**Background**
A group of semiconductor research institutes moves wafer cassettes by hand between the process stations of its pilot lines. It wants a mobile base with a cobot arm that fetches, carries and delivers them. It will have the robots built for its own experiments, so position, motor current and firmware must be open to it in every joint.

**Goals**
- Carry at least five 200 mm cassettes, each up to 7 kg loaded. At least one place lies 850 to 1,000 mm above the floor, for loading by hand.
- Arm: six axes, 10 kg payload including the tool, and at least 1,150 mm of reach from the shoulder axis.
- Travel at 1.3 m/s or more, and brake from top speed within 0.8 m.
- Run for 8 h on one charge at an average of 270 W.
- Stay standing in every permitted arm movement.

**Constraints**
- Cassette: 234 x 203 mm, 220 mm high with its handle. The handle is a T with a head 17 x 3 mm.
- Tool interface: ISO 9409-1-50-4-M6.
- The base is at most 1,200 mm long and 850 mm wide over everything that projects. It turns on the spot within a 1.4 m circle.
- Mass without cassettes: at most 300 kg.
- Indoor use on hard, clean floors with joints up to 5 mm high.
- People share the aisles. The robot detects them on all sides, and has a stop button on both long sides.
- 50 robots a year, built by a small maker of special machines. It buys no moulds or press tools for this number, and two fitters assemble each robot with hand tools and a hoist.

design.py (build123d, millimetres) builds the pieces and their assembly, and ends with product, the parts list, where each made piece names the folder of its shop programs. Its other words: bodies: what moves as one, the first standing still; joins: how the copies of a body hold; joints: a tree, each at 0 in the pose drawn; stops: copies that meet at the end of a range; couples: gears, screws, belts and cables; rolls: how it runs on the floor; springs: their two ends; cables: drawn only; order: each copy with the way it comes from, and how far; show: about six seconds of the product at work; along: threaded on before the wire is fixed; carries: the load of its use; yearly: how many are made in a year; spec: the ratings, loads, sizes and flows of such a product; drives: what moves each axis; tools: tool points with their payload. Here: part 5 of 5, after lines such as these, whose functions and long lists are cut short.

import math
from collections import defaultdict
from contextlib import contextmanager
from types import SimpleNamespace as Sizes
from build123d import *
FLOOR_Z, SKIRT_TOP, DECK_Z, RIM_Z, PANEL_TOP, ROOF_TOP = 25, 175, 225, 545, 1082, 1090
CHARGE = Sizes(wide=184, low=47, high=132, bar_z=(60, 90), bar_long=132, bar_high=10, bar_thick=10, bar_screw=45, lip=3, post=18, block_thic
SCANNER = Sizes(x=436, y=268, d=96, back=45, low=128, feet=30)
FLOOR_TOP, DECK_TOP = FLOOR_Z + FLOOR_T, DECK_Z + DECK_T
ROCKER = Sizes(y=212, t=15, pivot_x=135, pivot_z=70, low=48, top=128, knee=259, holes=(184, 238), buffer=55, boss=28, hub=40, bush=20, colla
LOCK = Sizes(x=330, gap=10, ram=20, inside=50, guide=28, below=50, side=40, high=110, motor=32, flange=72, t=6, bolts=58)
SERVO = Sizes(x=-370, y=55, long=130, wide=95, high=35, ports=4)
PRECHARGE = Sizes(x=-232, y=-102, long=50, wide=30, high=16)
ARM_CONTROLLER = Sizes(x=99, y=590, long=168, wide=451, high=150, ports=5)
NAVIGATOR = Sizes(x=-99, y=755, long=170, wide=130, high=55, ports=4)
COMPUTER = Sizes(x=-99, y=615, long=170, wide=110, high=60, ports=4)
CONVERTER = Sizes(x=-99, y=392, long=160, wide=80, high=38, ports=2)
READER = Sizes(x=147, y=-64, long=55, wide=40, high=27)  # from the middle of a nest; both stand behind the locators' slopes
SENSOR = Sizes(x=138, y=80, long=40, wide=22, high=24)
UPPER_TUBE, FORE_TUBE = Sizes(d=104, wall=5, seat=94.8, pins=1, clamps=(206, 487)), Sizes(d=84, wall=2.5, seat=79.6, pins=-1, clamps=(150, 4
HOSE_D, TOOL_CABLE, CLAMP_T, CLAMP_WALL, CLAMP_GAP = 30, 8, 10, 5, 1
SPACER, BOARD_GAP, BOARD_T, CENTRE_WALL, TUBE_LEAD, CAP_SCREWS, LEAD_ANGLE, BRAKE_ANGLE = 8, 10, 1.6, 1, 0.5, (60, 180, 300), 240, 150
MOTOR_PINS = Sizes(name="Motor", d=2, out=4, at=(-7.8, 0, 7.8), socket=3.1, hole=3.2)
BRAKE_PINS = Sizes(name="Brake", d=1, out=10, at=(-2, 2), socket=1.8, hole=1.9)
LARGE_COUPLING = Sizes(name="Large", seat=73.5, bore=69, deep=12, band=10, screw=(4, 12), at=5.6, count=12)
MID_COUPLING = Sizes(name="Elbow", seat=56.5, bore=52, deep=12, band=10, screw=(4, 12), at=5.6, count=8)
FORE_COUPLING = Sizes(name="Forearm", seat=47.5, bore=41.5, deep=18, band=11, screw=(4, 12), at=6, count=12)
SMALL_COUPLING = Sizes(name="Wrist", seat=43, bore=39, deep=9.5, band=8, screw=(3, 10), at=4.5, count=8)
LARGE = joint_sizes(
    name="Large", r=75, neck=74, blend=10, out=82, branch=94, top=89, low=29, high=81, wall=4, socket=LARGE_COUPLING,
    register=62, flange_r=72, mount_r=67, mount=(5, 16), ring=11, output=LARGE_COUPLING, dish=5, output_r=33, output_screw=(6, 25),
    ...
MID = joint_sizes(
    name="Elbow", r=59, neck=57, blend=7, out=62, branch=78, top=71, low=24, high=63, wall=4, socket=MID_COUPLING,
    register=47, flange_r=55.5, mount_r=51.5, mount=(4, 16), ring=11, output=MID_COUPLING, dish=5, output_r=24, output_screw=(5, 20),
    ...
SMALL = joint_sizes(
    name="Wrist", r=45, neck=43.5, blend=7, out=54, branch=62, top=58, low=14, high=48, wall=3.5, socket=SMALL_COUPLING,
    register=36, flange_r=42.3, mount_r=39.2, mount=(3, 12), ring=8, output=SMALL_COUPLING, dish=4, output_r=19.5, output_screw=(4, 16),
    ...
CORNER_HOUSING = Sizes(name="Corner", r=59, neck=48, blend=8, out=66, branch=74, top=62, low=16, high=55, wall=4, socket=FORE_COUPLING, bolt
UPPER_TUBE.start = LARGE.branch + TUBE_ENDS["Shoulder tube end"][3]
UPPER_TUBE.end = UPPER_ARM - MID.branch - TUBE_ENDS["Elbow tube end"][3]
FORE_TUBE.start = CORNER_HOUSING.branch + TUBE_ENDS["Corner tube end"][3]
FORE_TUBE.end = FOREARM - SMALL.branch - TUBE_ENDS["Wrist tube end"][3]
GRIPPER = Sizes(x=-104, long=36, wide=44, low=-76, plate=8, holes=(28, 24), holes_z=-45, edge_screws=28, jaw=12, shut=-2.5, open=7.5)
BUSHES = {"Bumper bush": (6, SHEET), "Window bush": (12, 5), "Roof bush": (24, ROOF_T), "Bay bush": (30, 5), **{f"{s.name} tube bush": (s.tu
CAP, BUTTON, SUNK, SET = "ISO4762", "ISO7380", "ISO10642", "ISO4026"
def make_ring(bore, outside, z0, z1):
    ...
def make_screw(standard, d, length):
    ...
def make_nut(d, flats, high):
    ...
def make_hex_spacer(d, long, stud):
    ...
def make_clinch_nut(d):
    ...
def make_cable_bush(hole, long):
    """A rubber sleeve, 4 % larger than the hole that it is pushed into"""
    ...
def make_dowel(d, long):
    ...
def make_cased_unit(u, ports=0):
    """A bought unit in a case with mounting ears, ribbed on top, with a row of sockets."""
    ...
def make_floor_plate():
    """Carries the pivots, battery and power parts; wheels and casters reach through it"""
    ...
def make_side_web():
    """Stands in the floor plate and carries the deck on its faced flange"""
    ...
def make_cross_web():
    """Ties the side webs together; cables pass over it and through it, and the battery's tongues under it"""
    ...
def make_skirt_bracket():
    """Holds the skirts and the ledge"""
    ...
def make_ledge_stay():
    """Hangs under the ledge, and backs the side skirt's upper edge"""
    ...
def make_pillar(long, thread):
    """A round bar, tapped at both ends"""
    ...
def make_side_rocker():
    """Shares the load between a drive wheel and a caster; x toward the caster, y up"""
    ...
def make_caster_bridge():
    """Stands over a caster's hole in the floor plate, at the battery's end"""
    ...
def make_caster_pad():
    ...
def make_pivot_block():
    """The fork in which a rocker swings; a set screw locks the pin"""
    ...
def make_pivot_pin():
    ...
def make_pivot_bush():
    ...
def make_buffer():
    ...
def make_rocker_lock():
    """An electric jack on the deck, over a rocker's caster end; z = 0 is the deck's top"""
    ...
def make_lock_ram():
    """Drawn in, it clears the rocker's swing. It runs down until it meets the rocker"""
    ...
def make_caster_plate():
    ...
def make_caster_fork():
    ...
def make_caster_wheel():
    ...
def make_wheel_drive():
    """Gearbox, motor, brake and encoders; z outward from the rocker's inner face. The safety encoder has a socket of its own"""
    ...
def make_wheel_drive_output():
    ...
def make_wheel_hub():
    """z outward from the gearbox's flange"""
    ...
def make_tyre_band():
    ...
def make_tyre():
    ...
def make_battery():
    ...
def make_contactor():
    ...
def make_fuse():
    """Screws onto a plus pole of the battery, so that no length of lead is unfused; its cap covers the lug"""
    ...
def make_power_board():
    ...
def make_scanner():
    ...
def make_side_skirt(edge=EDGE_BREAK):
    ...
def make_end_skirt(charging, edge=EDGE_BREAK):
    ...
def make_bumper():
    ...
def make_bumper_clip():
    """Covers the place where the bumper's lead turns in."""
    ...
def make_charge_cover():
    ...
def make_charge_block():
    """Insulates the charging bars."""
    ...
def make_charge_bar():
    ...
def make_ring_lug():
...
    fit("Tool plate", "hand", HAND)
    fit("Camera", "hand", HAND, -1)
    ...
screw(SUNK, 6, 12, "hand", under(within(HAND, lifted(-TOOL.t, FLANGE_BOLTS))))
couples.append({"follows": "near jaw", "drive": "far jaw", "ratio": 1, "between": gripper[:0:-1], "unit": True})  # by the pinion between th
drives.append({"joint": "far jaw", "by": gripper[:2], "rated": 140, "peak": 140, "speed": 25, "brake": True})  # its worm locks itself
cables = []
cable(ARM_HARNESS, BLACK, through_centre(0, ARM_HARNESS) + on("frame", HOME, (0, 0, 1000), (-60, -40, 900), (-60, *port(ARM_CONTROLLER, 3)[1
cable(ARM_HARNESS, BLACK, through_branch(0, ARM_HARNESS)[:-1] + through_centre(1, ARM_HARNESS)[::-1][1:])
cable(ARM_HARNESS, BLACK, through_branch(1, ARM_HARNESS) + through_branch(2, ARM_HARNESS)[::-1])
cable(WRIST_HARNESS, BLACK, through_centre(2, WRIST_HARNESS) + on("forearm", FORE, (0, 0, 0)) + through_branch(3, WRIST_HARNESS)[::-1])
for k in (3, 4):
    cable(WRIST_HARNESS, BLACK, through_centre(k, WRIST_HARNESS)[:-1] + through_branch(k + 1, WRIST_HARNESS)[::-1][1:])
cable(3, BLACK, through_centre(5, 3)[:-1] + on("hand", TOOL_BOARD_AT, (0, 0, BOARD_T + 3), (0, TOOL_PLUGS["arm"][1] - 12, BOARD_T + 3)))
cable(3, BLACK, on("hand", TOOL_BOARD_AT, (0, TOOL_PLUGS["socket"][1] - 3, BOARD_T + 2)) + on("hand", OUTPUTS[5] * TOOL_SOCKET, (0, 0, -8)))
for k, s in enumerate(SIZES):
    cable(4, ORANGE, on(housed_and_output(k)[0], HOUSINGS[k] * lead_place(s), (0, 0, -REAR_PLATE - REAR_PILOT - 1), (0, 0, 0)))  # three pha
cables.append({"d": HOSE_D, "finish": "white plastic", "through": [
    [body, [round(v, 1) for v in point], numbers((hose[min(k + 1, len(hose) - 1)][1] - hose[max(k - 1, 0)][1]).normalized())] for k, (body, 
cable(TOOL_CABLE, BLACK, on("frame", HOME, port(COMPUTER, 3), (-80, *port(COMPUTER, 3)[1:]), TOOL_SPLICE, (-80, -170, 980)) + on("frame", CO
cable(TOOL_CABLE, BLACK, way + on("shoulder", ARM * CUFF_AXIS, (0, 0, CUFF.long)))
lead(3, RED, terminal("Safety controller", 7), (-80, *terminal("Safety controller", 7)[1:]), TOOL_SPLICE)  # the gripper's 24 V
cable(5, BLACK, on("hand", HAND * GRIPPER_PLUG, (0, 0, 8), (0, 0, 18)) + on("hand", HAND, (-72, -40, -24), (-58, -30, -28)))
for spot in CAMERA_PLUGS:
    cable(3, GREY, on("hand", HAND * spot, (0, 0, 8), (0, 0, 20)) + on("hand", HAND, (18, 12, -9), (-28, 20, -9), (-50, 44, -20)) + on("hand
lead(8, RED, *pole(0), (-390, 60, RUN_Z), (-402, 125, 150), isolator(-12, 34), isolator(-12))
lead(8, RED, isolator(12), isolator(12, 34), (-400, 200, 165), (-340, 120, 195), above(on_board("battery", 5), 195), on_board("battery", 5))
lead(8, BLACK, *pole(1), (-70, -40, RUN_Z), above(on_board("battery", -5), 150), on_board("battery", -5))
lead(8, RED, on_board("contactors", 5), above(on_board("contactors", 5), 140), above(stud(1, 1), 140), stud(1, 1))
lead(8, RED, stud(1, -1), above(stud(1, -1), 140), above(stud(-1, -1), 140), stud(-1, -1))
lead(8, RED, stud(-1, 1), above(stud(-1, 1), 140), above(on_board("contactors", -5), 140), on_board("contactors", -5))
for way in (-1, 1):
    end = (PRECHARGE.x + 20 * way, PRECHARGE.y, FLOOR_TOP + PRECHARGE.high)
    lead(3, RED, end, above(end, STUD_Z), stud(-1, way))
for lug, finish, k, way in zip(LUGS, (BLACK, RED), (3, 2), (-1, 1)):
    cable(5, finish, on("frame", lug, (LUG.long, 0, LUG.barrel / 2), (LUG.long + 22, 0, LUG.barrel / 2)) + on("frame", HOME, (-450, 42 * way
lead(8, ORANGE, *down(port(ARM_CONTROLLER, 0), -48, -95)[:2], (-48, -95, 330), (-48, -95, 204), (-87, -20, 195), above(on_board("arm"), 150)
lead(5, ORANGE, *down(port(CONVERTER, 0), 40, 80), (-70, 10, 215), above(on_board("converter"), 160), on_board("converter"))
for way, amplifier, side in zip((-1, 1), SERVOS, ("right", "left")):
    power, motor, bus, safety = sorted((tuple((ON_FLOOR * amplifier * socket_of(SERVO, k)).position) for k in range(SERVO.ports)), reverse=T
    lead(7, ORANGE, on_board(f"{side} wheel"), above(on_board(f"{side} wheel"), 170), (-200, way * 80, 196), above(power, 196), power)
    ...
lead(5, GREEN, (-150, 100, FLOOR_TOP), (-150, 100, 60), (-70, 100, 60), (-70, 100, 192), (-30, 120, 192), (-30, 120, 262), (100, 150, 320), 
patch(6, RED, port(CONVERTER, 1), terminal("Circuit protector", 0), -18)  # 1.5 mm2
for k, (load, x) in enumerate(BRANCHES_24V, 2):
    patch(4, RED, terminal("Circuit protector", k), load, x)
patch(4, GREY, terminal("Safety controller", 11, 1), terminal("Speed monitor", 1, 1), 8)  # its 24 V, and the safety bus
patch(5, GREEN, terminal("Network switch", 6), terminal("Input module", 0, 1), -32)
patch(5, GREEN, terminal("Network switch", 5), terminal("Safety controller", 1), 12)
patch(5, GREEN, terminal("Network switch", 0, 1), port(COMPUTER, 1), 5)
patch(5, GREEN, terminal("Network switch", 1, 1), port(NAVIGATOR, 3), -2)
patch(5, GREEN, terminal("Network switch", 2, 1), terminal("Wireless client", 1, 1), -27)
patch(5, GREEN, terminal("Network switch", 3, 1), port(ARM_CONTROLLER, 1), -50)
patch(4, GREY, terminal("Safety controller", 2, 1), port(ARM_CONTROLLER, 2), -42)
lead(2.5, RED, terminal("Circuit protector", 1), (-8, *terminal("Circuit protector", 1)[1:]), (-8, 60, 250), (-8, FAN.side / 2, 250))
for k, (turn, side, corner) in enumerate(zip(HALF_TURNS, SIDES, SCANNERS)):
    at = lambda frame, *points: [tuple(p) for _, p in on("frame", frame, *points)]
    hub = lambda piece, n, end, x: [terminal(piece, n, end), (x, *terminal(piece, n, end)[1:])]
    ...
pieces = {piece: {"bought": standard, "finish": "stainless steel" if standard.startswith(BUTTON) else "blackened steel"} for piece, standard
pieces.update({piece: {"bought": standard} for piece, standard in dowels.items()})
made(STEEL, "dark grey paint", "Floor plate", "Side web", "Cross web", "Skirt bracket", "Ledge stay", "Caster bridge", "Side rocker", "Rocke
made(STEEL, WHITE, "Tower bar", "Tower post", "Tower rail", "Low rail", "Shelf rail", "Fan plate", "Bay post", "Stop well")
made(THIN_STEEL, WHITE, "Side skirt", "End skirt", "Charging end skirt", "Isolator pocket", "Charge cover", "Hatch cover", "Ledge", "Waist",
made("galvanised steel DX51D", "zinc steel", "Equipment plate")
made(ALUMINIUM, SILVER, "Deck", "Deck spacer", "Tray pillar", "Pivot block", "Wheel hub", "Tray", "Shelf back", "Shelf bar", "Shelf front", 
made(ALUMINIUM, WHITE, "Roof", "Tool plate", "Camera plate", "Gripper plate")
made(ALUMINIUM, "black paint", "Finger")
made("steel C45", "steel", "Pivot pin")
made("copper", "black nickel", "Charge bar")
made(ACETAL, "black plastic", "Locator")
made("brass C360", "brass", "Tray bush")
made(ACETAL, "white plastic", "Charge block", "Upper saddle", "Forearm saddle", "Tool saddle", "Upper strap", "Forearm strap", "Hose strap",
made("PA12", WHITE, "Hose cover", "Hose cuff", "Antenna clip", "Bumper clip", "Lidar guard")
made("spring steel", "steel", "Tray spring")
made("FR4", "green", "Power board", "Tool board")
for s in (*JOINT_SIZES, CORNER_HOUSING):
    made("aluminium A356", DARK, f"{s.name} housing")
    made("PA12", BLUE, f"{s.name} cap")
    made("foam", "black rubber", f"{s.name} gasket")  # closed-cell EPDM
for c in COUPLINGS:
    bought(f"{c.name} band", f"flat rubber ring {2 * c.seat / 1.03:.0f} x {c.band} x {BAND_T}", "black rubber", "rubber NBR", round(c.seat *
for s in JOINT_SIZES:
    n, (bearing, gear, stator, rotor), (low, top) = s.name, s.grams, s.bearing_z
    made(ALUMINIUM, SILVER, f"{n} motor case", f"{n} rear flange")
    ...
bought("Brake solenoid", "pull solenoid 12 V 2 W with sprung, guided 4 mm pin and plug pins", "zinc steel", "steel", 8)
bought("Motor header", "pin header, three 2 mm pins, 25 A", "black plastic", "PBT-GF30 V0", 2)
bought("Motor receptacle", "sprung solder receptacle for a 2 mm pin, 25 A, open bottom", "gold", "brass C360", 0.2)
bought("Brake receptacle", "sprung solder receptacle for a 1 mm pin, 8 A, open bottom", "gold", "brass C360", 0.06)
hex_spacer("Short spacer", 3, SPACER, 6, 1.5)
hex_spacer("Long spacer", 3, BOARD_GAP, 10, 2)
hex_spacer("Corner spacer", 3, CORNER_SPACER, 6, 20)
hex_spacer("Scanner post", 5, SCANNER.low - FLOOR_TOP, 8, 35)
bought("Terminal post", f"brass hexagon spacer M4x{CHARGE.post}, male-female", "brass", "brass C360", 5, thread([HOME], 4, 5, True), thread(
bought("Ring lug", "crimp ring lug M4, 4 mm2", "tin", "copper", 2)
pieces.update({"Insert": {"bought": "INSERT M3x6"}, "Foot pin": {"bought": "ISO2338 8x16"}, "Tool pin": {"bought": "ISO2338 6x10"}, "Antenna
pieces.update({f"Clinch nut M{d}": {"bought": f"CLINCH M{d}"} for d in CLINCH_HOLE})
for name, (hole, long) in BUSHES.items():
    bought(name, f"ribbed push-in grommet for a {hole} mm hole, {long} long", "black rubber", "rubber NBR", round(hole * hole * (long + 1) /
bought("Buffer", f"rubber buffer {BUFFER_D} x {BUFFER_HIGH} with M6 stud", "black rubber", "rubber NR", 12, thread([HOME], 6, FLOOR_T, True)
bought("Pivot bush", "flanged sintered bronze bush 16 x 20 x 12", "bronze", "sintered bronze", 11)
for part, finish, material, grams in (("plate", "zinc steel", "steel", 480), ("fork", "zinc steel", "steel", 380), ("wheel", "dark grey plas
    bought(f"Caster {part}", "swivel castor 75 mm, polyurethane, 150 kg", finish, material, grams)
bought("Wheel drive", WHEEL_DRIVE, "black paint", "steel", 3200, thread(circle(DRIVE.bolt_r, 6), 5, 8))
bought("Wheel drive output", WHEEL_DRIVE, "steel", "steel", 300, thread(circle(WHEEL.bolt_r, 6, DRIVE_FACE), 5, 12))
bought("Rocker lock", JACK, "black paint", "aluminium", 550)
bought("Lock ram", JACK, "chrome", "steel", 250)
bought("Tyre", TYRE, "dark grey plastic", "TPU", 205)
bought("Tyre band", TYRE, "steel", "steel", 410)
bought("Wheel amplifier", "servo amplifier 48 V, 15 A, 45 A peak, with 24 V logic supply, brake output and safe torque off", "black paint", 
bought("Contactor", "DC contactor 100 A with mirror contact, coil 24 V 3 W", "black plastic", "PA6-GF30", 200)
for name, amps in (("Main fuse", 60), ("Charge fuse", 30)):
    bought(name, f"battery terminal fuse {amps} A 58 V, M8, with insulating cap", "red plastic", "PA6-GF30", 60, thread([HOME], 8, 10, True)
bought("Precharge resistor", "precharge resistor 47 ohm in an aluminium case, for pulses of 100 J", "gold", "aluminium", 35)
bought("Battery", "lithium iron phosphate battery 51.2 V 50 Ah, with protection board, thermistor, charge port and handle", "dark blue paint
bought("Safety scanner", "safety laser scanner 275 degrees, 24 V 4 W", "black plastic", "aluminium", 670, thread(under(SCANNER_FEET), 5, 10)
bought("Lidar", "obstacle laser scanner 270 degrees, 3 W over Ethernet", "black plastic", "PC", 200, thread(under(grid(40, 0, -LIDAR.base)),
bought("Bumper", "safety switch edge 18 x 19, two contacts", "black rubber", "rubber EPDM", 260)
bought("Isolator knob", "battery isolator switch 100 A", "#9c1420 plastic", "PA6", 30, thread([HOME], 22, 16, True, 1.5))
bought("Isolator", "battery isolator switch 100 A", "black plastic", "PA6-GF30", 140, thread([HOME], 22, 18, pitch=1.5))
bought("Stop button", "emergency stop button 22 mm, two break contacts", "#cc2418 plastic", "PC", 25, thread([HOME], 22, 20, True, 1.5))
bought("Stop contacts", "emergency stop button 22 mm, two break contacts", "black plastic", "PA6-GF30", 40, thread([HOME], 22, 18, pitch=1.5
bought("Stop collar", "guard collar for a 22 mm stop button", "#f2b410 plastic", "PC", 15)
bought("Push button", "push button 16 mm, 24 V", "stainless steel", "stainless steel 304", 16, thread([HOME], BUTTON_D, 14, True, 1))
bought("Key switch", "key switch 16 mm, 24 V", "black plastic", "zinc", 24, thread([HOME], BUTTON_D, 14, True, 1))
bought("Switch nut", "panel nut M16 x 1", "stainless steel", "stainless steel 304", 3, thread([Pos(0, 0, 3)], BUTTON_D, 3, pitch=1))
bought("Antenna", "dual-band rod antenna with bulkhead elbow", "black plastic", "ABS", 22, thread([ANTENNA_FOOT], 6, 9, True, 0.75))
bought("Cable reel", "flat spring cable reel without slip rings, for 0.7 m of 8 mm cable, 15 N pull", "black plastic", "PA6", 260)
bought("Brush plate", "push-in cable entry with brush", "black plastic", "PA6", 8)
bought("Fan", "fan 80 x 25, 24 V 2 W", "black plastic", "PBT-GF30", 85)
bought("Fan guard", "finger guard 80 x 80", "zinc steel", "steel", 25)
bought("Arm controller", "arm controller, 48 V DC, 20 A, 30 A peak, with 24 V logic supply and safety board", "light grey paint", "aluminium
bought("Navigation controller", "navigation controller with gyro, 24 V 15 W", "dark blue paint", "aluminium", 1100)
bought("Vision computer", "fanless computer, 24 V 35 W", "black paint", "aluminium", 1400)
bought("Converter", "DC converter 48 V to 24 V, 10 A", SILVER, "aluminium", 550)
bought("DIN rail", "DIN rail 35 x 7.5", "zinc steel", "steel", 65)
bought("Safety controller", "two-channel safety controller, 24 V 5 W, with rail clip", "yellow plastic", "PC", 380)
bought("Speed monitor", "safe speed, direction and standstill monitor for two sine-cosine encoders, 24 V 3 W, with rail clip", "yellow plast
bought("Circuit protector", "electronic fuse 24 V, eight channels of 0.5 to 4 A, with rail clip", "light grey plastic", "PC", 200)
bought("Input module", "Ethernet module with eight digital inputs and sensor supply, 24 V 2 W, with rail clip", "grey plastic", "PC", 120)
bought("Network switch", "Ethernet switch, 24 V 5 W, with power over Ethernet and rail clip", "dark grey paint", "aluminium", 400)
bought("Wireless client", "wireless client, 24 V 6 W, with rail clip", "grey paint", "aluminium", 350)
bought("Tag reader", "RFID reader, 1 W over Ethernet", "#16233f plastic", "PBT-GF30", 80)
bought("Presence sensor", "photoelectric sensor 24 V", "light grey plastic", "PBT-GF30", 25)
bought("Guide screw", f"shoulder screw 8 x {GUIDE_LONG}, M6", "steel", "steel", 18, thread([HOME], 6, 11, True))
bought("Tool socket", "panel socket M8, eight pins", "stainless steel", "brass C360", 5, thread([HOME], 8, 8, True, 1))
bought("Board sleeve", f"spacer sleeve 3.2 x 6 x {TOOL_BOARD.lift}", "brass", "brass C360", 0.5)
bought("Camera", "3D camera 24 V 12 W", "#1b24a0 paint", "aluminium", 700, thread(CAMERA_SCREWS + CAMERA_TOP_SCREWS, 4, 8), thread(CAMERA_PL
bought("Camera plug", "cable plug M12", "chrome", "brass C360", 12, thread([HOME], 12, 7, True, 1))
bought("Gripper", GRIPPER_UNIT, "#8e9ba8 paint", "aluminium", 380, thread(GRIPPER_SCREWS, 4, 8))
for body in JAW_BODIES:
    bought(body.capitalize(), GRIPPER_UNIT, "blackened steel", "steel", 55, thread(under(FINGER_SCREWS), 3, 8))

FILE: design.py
# The arm's angles as it takes a carrier out of a bay, sideways from under the shelf, and sets it on the shelf. Wrist 1 turns the way that unwinds the hose
STATIONS = {
    "wrist turned over": (30, 15, -10, 0, 180, 0),
    "nest": (49.3, 64.4, -15.4, -229, 180, 40.7),
    "over the nest": (49.3, 60.9, -13.7, -227.2, 180, 40.7),
    "beside the bay": (58.7, 61.1, -27.7, -213.4, 180, 31.3),
    "beside the shelf": (54.3, 27.5, -39.3, -168.2, 180, 35.7),
    "over the shelf": (-0.3, 4.6, -0.2, -184.4, 180, -89.7),
    "shelf": (-0.3, 13, 2.2, -195.3, 180, -89.7),
}


def go_to(station, seconds):
    return {"move": dict(zip(AXES, STATIONS[station])), "seconds": seconds}


def copies(piece, shape):
    return [place * shape for place in places[piece]]


if __name__ == "__main__":
    assembly = Compound(children=[
        *copies("Floor plate", make_floor_plate()),  # Floor plate
        *copies("Side web", make_side_web()),  # Side web
        *copies("Cross web", make_cross_web()),  # Cross web
        *copies("Skirt bracket", make_skirt_bracket()),  # Skirt bracket
        *copies("Caster bridge", make_caster_bridge()),  # Caster bridge
        *copies("Deck spacer", make_pillar(DECK_Z - FLOOR_TOP, 8)),  # Deck spacer
        *copies("Buffer", make_buffer()),  # Buffer
        *copies("Pivot block", make_pivot_block()),  # Pivot block
        *copies("Side rocker", make_side_rocker()),  # Side rocker
        *copies("Rocker boss", make_ring(ROCKER.bush, ROCKER.boss, -ROCKER.hub / 2, ROCKER.hub / 2)),  # Rocker boss
        *copies("Caster pad", make_caster_pad()),  # Caster pad
        *copies("Pivot bush", make_pivot_bush()),  # Pivot bush
        *copies("Caster plate", make_caster_plate()),  # Caster plate
        *copies("Caster fork", make_caster_fork()),  # Caster fork
        *copies("Caster wheel", make_caster_wheel()),  # Caster wheel
        *copies("Wheel drive", make_wheel_drive()),  # Wheel drive
        *copies("Wheel drive output", make_wheel_drive_output()),  # Wheel drive output
        *copies("Wheel hub", make_wheel_hub()),  # Wheel hub
        *copies("Tyre band", make_tyre_band()),  # Tyre band
        *copies("Tyre", make_tyre()),  # Tyre
        *copies("Pivot pin", make_pivot_pin()),  # Pivot pin
        *copies("Wheel amplifier", make_cased_unit(SERVO, SERVO.ports)),  # Wheel amplifier
        *copies("Precharge resistor", make_cased_unit(PRECHARGE)),  # Precharge resistor
        *copies("Contactor", make_contactor()),  # Contactor
        *copies("Main fuse", make_fuse()),  # Main fuse
        *copies("Charge fuse", make_fuse()),  # Charge fuse
        *copies("Short spacer", make_hex_spacer(3, SPACER, 6)),  # Short spacer
        *copies("Power board", make_power_board()),  # Power board
        *copies("Battery", make_battery()),  # Battery
        *copies("Safety scanner", make_scanner()),  # Safety scanner
        *copies("Scanner post", make_hex_spacer(5, SCANNER.low - FLOOR_TOP, 8)),  # Scanner post
        *copies("Charge block", make_charge_block()),  # Charge block
        *copies("Charge bar", make_charge_bar()),  # Charge bar
        *copies("Terminal post", make_hex_spacer(4, CHARGE.post, 5)),  # Terminal post
        *copies("Ring lug", make_ring_lug()),  # Ring lug
        *copies("Ledge", make_ledge()),  # Ledge
        *copies("Waist", make_waist()),  # Waist
        *copies("Ledge stay", make_ledge_stay()),  # Ledge stay
        *copies("Charging end skirt", make_end_skirt(charging=True)),  # Charging end skirt
        *copies("Bumper bush", make_cable_bush(*BUSHES["Bumper bush"])),  # Bumper bush
        *copies("Bumper", make_bumper()),  # Bumper
        *copies("Bumper clip", make_bumper_clip()),  # Bumper clip
        *copies("Isolator pocket", make_isolator_pocket()),  # Isolator pocket
        *copies("Isolator knob", make_isolator_knob()),  # Isolator knob
        *copies("Isolator", make_contact_block(50, 45)),  # Isolator
        *copies("End skirt", make_end_skirt(charging=False)),  # End skirt
        *copies("Charge cover", make_charge_cover()),  # Charge cover
        *copies("Side skirt", make_side_skirt()),  # Side skirt
        *copies("Deck", make_deck()),  # Deck
        *copies("Tray pillar", make_pillar(PILLAR_LONG, 6)),  # Tray pillar
        *copies("Rocker lock", make_rocker_lock()),  # Rocker lock
        *copies("Lock ram", make_lock_ram()),  # Lock ram
        *copies("Hatch cover", make_hatch_cover()),  # Hatch cover
        *copies("Fan plate", make_fan_plate()),  # Fan plate
        *copies("Fan guard", make_fan_guard()),  # Fan guard
        *copies("Fan", make_fan()),  # Fan
        *copies("Tower bar", make_tower_bar()),  # Tower bar
        *copies("Tower post", make_tower_post()),  # Tower post
        *copies("Tower rail", make_tower_rail()),  # Tower rail
        *copies("Low rail", make_low_rail()),  # Low rail
        *copies("Shelf rail", make_shelf_rail()),  # Shelf rail
        *copies("Equipment plate", make_equipment_plate()),  # Equipment plate
        *copies("Clinch nut M4", make_clinch_nut(4)),  # Clinch nut M4
        *copies("Arm controller", make_cased_unit(ARM_CONTROLLER, ARM_CONTROLLER.ports)),  # Arm controller
        *copies("Navigation controller", make_cased_unit(NAVIGATOR, NAVIGATOR.ports)),  # Navigation controller
        *copies("Vision computer", make_cased_unit(COMPUTER, COMPUTER.ports)),  # Vision computer
        *copies("Converter", make_cased_unit(CONVERTER, CONVERTER.ports)),  # Converter
        *copies("DIN rail", make_din_rail()),  # DIN rail
        *copies("Safety controller", make_rail_unit(RAIL_UNITS["Safety controller"])),  # Safety controller
        *copies("Speed monitor", make_rail_unit(RAIL_UNITS["Speed monitor"])),  # Speed monitor
        *copies("Network switch", make_rail_unit(RAIL_UNITS["Network switch"])),  # Network switch
        *copies("Circuit protector", make_rail_unit(RAIL_UNITS["Circuit protector"])),  # Circuit protector
        *copies("Input module", make_rail_unit(RAIL_UNITS["Input module"])),  # Input module
        *copies("Wireless client", make_rail_unit(RAIL_UNITS["Wireless client"])),  # Wireless client
        *copies("Roof", make_roof()),  # Roof
        *copies("Roof bush", make_cable_bush(*BUSHES["Roof bush"])),  # Roof bush
        *copies("Wide panel", make_wide_panel()),  # Wide panel
        *copies("Bay bush", make_cable_bush(*BUSHES["Bay bush"])),  # Bay bush
        *copies("Brush plate", make_brush_plate()),  # Brush plate
        *copies("Shelf plate", make_shelf_plate()),  # Shelf plate
        *copies("Shelf bar", make_shelf_bar()),  # Shelf bar
        *copies("Shelf back", make_shelf_back()),  # Shelf back
        *copies("Shelf front", make_shelf_front()),  # Shelf front
        *copies("Locator", make_locator()),  # Locator
        *copies("Shelf cover", make_shelf_cover()),  # Shelf cover
        *copies("Bay post", make_bay_post()),  # Bay post
        *copies("Tray spring", make_tray_spring()),  # Tray spring
        *copies("Tray", make_tray()),  # Tray
        *copies("Tray bush", make_tray_bush()),  # Tray bush
        *copies("Tag reader", make_cased_unit(READER)),  # Tag reader
        *copies("Presence sensor", make_cased_unit(SENSOR)),  # Presence sensor
        *copies("Guide screw", make_guide_screw()),  # Guide screw
        *copies("Shroud", make_shroud()),  # Shroud
        *copies("Shroud rim", make_shroud_rim()),  # Shroud rim
        *copies("Window pocket", make_window_pocket()),  # Window pocket
        *copies("Window bush", make_cable_bush(*BUSHES["Window bush"])),  # Window bush
        *copies("Lidar", make_lidar()),  # Lidar
        *copies("Side panel", make_side_panel()),  # Side panel
        *copies("Antenna pocket", make_antenna_pocket()),  # Antenna pocket
        *copies("Stop well", make_stop_well()),  # Stop well
        *copies("Clinch nut M3", make_clinch_nut(3)),  # Clinch nut M3
        *copies("Stop collar", make_stop_collar()),  # Stop collar
        *copies("Stop button", make_stop_button()),  # Stop button
        *copies("Stop contacts", make_contact_block(40, 40)),  # Stop contacts
        *copies("Push button", make_panel_switch(key=False)),  # Push button
        *copies("Key switch", make_panel_switch(key=True)),  # Key switch
        *copies("Switch nut", make_nut(16, 19, 3)),  # Switch nut
        *copies("Antenna", make_antenna()),  # Antenna
        *copies("Antenna clip", make_antenna_clip()),  # Antenna clip
        *copies("Antenna nut", make_nut(6, 10, 3.2)),  # Antenna nut
        *copies("Lidar guard", make_lidar_guard()),  # Lidar guard
        *copies("Insert", make_ring(3, 4, -6, 0)),  # Insert
        *copies("Hose cover", make_hose_cover()),  # Hose cover
        *copies("Cable reel", make_cable_reel()),  # Cable reel
        *copies("Foot pin", make_dowel(8, 16)),  # Foot pin
        *copies("Foot", make_foot()),  # Foot
        *copies("Large housing", make_housing(LARGE)),  # Large housing
        *copies("Large gear case", make_gear_case(LARGE)),  # Large gear case
        *copies("Large output bearing outer", make_output_bearing(LARGE, inner=False)),  # Large output bearing outer
        *copies("Large output bearing inner", make_output_bearing(LARGE, inner=True)),  # Large output bearing inner
        *copies("Large centring ring", make_centring_ring(LARGE)),  # Large centring ring
        *copies("Large flexspline", make_flexspline(LARGE)),  # Large flexspline
        *copies("Large gear pin", make_gear_pin(LARGE)),  # Large gear pin
        *copies("Large output pin", make_output_pin(LARGE)),  # Large output pin
        *copies("Large circular spline", make_circular_spline(LARGE)),  # Large circular spline
        *copies("Large motor case", make_motor_case(LARGE)),  # Large motor case
        *copies("Large lip seal", make_lip_seal(LARGE)),  # Large lip seal
        *copies("Large rotor bearing outer", make_ball_bearing(LARGE, inner=False)),  # Large rotor bearing outer
        *copies("Large rotor bearing inner", make_ball_bearing(LARGE, inner=True)),  # Large rotor bearing inner
        *copies("Large stator", make_stator(LARGE)),  # Large stator
        *copies("Large rotor shaft", make_rotor_shaft(LARGE)),  # Large rotor shaft
        *copies("Large rotor", make_rotor(LARGE)),  # Large rotor
        *copies("Large rear flange", make_rear_flange(LARGE)),  # Large rear flange
        *copies("Long spacer", make_hex_spacer(3, BOARD_GAP, 10)),  # Long spacer
        *copies("Large brake washer", make_brake_washer(LARGE)),  # Large brake washer
        *copies("Large brake star", make_brake_star(LARGE)),  # Large brake star
        *copies("Large brake spring", make_brake_spring(LARGE)),  # Large brake spring
        *copies("Large circlip", make_circlip(LARGE)),  # Large circlip
        *copies("Large motor encoder", make_motor_encoder(LARGE)),  # Large motor encoder
        *copies("Motor header", make_motor_header()),  # Motor header
        *copies("Brake solenoid", make_solenoid()),  # Brake solenoid
        *copies("Large wave generator", make_wave_generator(LARGE)),  # Large wave generator
        *copies("Large O-ring", make_o_ring(LARGE)),  # Large O-ring
        *copies("Large output flange", make_output_flange(LARGE)),  # Large output flange
        *copies("Large centre tube", make_centre_tube(LARGE)),  # Large centre tube
        *copies("Large tube seal", make_tube_seal(LARGE)),  # Large tube seal

        *copies("Large drive board", make_drive_board(LARGE)),  # Large drive board
        *copies("Motor receptacle", make_receptacle(MOTOR_PINS)),  # Motor receptacle
        *copies("Brake receptacle", make_receptacle(BRAKE_PINS)),  # Brake receptacle
        *copies("Large output encoder", make_output_encoder(LARGE)),  # Large output encoder
        *copies("Large tube bush", make_cable_bush(*BUSHES["Large tube bush"])),  # Large tube bush
        *copies("Large band ring", make_band_ring(LARGE_COUPLING)),  # Large band ring
        *copies("Large band", make_band(LARGE_COUPLING)),  # Large band
        *copies("Upper tube", make_arm_tube(UPPER_TUBE)),  # Upper tube
        *copies("Shoulder tube end", make_tube_end("Shoulder tube end")),  # Shoulder tube end
        *copies("Elbow tube end", make_tube_end("Elbow tube end")),  # Elbow tube end
        *copies("Elbow housing", make_housing(MID)),  # Elbow housing
        *copies("Elbow gear case", make_gear_case(MID)),  # Elbow gear case
        *copies("Elbow output bearing outer", make_output_bearing(MID, inner=False)),  # Elbow output bearing outer
        *copies("Elbow output bearing inner", make_output_bearing(MID, inner=True)),  # Elbow output bearing inner
        *copies("Elbow centring ring", make_centring_ring(MID)),  # Elbow centring ring
        *copies("Elbow flexspline", make_flexspline(MID)),  # Elbow flexspline
        *copies("Elbow gear pin", make_gear_pin(MID)),  # Elbow gear pin
        *copies("Elbow output pin", make_output_pin(MID)),  # Elbow output pin
        *copies("Elbow circular spline", make_circular_spline(MID)),  # Elbow circular spline
        *copies("Elbow motor case", make_motor_case(MID)),  # Elbow motor case
        *copies("Elbow lip seal", make_lip_seal(MID)),  # Elbow lip seal
        *copies("Elbow rotor bearing outer", make_ball_bearing(MID, inner=False)),  # Elbow rotor bearing outer
        *copies("Elbow rotor bearing inner", make_ball_bearing(MID, inner=True)),  # Elbow rotor bearing inner
        *copies("Elbow stator", make_stator(MID)),  # Elbow stator
        *copies("Elbow rotor shaft", make_rotor_shaft(MID)),  # Elbow rotor shaft
        *copies("Elbow rotor", make_rotor(MID)),  # Elbow rotor
        *copies("Elbow rear flange", make_rear_flange(MID)),  # Elbow rear flange
        *copies("Elbow brake washer", make_brake_washer(MID)),  # Elbow brake washer
        *copies("Elbow brake star", make_brake_star(MID)),  # Elbow brake star
        *copies("Elbow brake spring", make_brake_spring(MID)),  # Elbow brake spring
        *copies("Elbow circlip", make_circlip(MID)),  # Elbow circlip
        *copies("Elbow motor encoder", make_motor_encoder(MID)),  # Elbow motor encoder
        *copies("Elbow wave generator", make_wave_generator(MID)),  # Elbow wave generator
        *copies("Elbow O-ring", make_o_ring(MID)),  # Elbow O-ring
        *copies("Elbow output flange", make_output_flange(MID)),  # Elbow output flange
        *copies("Elbow centre tube", make_centre_tube(MID)),  # Elbow centre tube
        *copies("Elbow tube seal", make_tube_seal(MID)),  # Elbow tube seal
        *copies("Elbow drive board", make_drive_board(MID)),  # Elbow drive board
        *copies("Elbow output encoder", make_output_encoder(MID)),  # Elbow output encoder
        *copies("Elbow tube bush", make_cable_bush(*BUSHES["Elbow tube bush"])),  # Elbow tube bush
        *copies("Elbow band", make_band(MID_COUPLING)),  # Elbow band
        *copies("Corner spacer", make_hex_spacer(3, CORNER_SPACER, 6)),  # Corner spacer
        *copies("Corner housing", make_housing(CORNER_HOUSING)),  # Corner housing
        *copies("Elbow band ring", make_band_ring(MID_COUPLING)),  # Elbow band ring
        *copies("Forearm tube", make_arm_tube(FORE_TUBE)),  # Forearm tube
        *copies("Corner tube end", make_tube_end("Corner tube end")),  # Corner tube end
        *copies("Wrist tube end", make_tube_end("Wrist tube end")),  # Wrist tube end
        *copies("Forearm band", make_band(FORE_COUPLING)),  # Forearm band
        *copies("Wrist housing", make_housing(SMALL)),  # Wrist housing
        *copies("Wrist gear case", make_gear_case(SMALL)),  # Wrist gear case
        *copies("Wrist output bearing outer", make_output_bearing(SMALL, inner=False)),  # Wrist output bearing outer
        *copies("Wrist output bearing inner", make_output_bearing(SMALL, inner=True)),  # Wrist output bearing inner
        *copies("Wrist centring ring", make_centring_ring(SMALL)),  # Wrist centring ring
        *copies("Wrist flexspline", make_flexspline(SMALL)),  # Wrist flexspline
        *copies("Wrist gear pin", make_gear_pin(SMALL)),  # Wrist gear pin
        *copies("Wrist output pin", make_output_pin(SMALL)),  # Wrist output pin
        *copies("Wrist circular spline", make_circular_spline(SMALL)),  # Wrist circular spline
        *copies("Wrist motor case", make_motor_case(SMALL)),  # Wrist motor case
        *copies("Wrist lip seal", make_lip_seal(SMALL)),  # Wrist lip seal
        *copies("Wrist rotor bearing outer", make_ball_bearing(SMALL, inner=False)),  # Wrist rotor bearing outer
        *copies("Wrist rotor bearing inner", make_ball_bearing(SMALL, inner=True)),  # Wrist rotor bearing inner
        *copies("Wrist stator", make_stator(SMALL)),  # Wrist stator
        *copies("Wrist rotor shaft", make_rotor_shaft(SMALL)),  # Wrist rotor shaft
        *copies("Wrist rotor", make_rotor(SMALL)),  # Wrist rotor
        *copies("Wrist rear flange", make_rear_flange(SMALL)),  # Wrist rear flange
        *copies("Wrist brake washer", make_brake_washer(SMALL)),  # Wrist brake washer
        *copies("Wrist brake star", make_brake_star(SMALL)),  # Wrist brake star
        *copies("Wrist brake spring", make_brake_spring(SMALL)),  # Wrist brake spring
        *copies("Wrist circlip", make_circlip(SMALL)),  # Wrist circlip
        *copies("Wrist motor encoder", make_motor_encoder(SMALL)),  # Wrist motor encoder
        *copies("Wrist wave generator", make_wave_generator(SMALL)),  # Wrist wave generator
        *copies("Wrist O-ring", make_o_ring(SMALL)),  # Wrist O-ring
        *copies("Wrist output flange", make_output_flange(SMALL)),  # Wrist output flange
        *copies("Wrist centre tube", make_centre_tube(SMALL)),  # Wrist centre tube
        *copies("Wrist tube seal", make_tube_seal(SMALL)),  # Wrist tube seal
        *copies("Wrist drive board", make_drive_board(SMALL)),  # Wrist drive board
        *copies("Wrist output encoder", make_output_encoder(SMALL)),  # Wrist output encoder
        *copies("Wrist tube bush", make_cable_bush(*BUSHES["Wrist tube bush"])),  # Wrist tube bush
        *copies("Wrist band", make_band(SMALL_COUPLING)),  # Wrist band
        *copies("Wrist band ring", make_band_ring(SMALL_COUPLING)),  # Wrist band ring
        *copies("Tool flange", make_tool_flange()),  # Tool flange
        *copies("Tool socket", make_tool_socket()),  # Tool socket
        *copies("Board sleeve", make_ring(3.2, 6, -TOOL_BOARD.lift, 0)),  # Board sleeve
        *copies("Tool board", make_tool_board()),  # Tool board
        *copies("Large gasket", make_gasket(LARGE)),  # Large gasket
        *copies("Large cap", make_cap(LARGE)),  # Large cap
        *copies("Elbow gasket", make_gasket(MID)),  # Elbow gasket
        *copies("Elbow cap", make_cap(MID)),  # Elbow cap
        *copies("Wrist gasket", make_gasket(SMALL)),  # Wrist gasket
        *copies("Wrist cap", make_cap(SMALL)),  # Wrist cap
        *copies("Corner gasket", make_gasket(CORNER_HOUSING)),  # Corner gasket
        *copies("Corner cap", make_cap(CORNER_HOUSING)),  # Corner cap
        *copies("Hose cuff", make_hose_cuff()),  # Hose cuff
        *copies("Upper saddle", make_clamp_saddle(UPPER_TUBE)),  # Upper saddle
        *copies("Upper strap", make_clamp_strap(UPPER_TUBE.d, CLAMP_GAP)),  # Upper strap
        *copies("Hose strap", make_clamp_strap(HOSE_D, 0)),  # Hose strap
        *copies("Forearm saddle", make_clamp_saddle(FORE_TUBE)),  # Forearm saddle
        *copies("Forearm strap", make_clamp_strap(FORE_TUBE.d, CLAMP_GAP)),  # Forearm strap
        *copies("Tool pin", make_dowel(6, 10)),  # Tool pin
        *copies("Tool plate", make_tool_plate()),  # Tool plate
        *copies("Camera", make_camera()),  # Camera
        *copies("Camera plate", make_camera_plate()),  # Camera plate
        *copies("Camera plug", make_camera_plug()),  # Camera plug
        *copies("Gripper plate", make_gripper_plate()),  # Gripper plate
        *copies("Tool saddle", make_tool_saddle()),  # Tool saddle
        *copies("Gripper", make_gripper()),  # Gripper
        *copies("Far jaw", make_jaw()),  # Far jaw
        *copies("Near jaw", make_jaw()),  # Near jaw
        *copies("Finger", make_finger()),  # Finger
        *copies("Dowel 5x12", make_dowel(5, 12)),  # Dowel 5x12
        *copies("Dowel 5x10", make_dowel(5, 10)),  # Dowel 5x10
        *copies("Dowel 4x12", make_dowel(4, 12)),  # Dowel 4x12
        *copies("Dowel 3x10", make_dowel(3, 10)),  # Dowel 3x10
        *copies("Countersunk screw M8x20", make_screw(SUNK, 8, 20)),  # Countersunk screw M8x20
        *copies("Button screw M8x20", make_screw(BUTTON, 8, 20)),  # Button screw M8x20
        *copies("Cap screw M6x16", make_screw(CAP, 6, 16)),  # Cap screw M6x16
        *copies("Cap screw M6x12", make_screw(CAP, 6, 12)),  # Cap screw M6x12
        *copies("Cap screw M5x20", make_screw(CAP, 5, 20)),  # Cap screw M5x20
        *copies("Cap screw M5x25", make_screw(CAP, 5, 25)),  # Cap screw M5x25
        *copies("Set screw M5x8", make_screw(SET, 5, 8)),  # Set screw M5x8
        *copies("Cap screw M4x8", make_screw(CAP, 4, 8)),  # Cap screw M4x8
        *copies("Cap screw M4x10", make_screw(CAP, 4, 10)),  # Cap screw M4x10
        *copies("Cap screw M3x6", make_screw(CAP, 3, 6)),  # Cap screw M3x6
        *copies("Cap screw M6x10", make_screw(CAP, 6, 10)),  # Cap screw M6x10
        *copies("Cap screw M4x20", make_screw(CAP, 4, 20)),  # Cap screw M4x20
        *copies("Countersunk screw M5x20", make_screw(SUNK, 5, 20)),  # Countersunk screw M5x20
        *copies("Button screw M4x6", make_screw(BUTTON, 4, 6)),  # Button screw M4x6
        *copies("Countersunk screw M5x16", make_screw(SUNK, 5, 16)),  # Countersunk screw M5x16
        *copies("Button screw M4x10", make_screw(BUTTON, 4, 10)),  # Button screw M4x10
        *copies("Countersunk screw M6x20", make_screw(SUNK, 6, 20)),  # Countersunk screw M6x20
        *copies("Cap screw M4x12", make_screw(CAP, 4, 12)),  # Cap screw M4x12
        *copies("Cap screw M4x35", make_screw(CAP, 4, 35)),  # Cap screw M4x35
        *copies("Cap screw M4x40", make_screw(CAP, 4, 40)),  # Cap screw M4x40
        *copies("Cap screw M8x20", make_screw(CAP, 8, 20)),  # Cap screw M8x20
        *copies("Cap screw M4x6", make_screw(CAP, 4, 6)),  # Cap screw M4x6
        *copies("Countersunk screw M4x12", make_screw(SUNK, 4, 12)),  # Countersunk screw M4x12
        *copies("Countersunk screw M4x16", make_screw(SUNK, 4, 16)),  # Countersunk screw M4x16
        *copies("Cap screw M5x10", make_screw(CAP, 5, 10)),  # Cap screw M5x10
        *copies("Cap screw M3x8", make_screw(CAP, 3, 8)),  # Cap screw M3x8
        *copies("Cap screw M3x20", make_screw(CAP, 3, 20)),  # Cap screw M3x20
        *copies("Cap screw M3x45", make_screw(CAP, 3, 45)),  # Cap screw M3x45
        *copies("Cap screw M2.5x6", make_screw(CAP, 2.5, 6)),  # Cap screw M2.5x6
        *copies("Cap screw M3x12", make_screw(CAP, 3, 12)),  # Cap screw M3x12
        *copies("Cap screw M5x70", make_screw(CAP, 5, 70)),  # Cap screw M5x70
        *copies("Cap screw M5x16", make_screw(CAP, 5, 16)),  # Cap screw M5x16
        *copies("Cap screw M6x25", make_screw(CAP, 6, 25)),  # Cap screw M6x25
        *copies("Set screw M2.5x6", make_screw(SET, 2.5, 6)),  # Set screw M2.5x6
        *copies("Cap screw M3x10", make_screw(CAP, 3, 10)),  # Cap screw M3x10
        *copies("Cap screw M4x60", make_screw(CAP, 4, 60)),  # Cap screw M4x60
        *copies("Cap screw M4x16", make_screw(CAP, 4, 16)),  # Cap screw M4x16
        *copies("Countersunk screw M3x10", make_screw(SUNK, 3, 10)),  # Countersunk screw M3x10
        *copies("Cap screw M3x50", make_screw(CAP, 3, 50)),  # Cap screw M3x50
        *copies("Countersunk screw M3x12", make_screw(SUNK, 3, 12)),  # Countersunk screw M3x12
        *copies("Countersunk screw M6x12", make_screw(SUNK, 6, 12)),  # Countersunk screw M6x12
    ])

product = {
    "name": "Mobile manipulator with a six-axis arm",
    "yearly": 50,
    "pieces": pieces,
    "bodies": bodies,
    "joins": joins,
    "joints": joints,
    "stops": stops,
    "couples": couples,
    "springs": springs,
    "drives": drives,
    "rolls": {"along": [1, 0, 0], "wheels": wheels},
    "tools": [{"on": "Tool flange-1", "at": numbers(HAND.position), "payload_kg": 10}],  # the arm's rating; the tool takes 1.7 kg of it, and leaves 8 kg for the gripper
    "cables": cables,
    "order": order,
    "carries": [{"on": ["Tray-1"], "newtons": 80}, {"on": ["Shelf plate-1"], "newtons": 80}],  # as much as the arm lifts with its tool
    "show": [
        {"move": {"roll": 400, "far jaw": GRIPPER.open}, "seconds": 0.9},
        {"move": dict.fromkeys(LOCK_NAMES, LOCK.gap), "seconds": 0.5},
        go_to("wrist turned over", 1), go_to("beside the bay", 1.2), go_to("over the nest", 0.4), go_to("nest", 0.25),
        {"move": {"far jaw": GRIPPER.shut}, "seconds": 0.3},
        go_to("over the nest", 0.25), go_to("beside the bay", 0.4), go_to("beside the shelf", 0.8), go_to("over the shelf", 0.9), go_to("shelf", 0.3),
        {"move": {"far jaw": GRIPPER.open}, "seconds": 0.3},
    ],
    "spec": {"grams": 250000, "volts": 51.2, "watts": 270, "run_hours": 8},
}
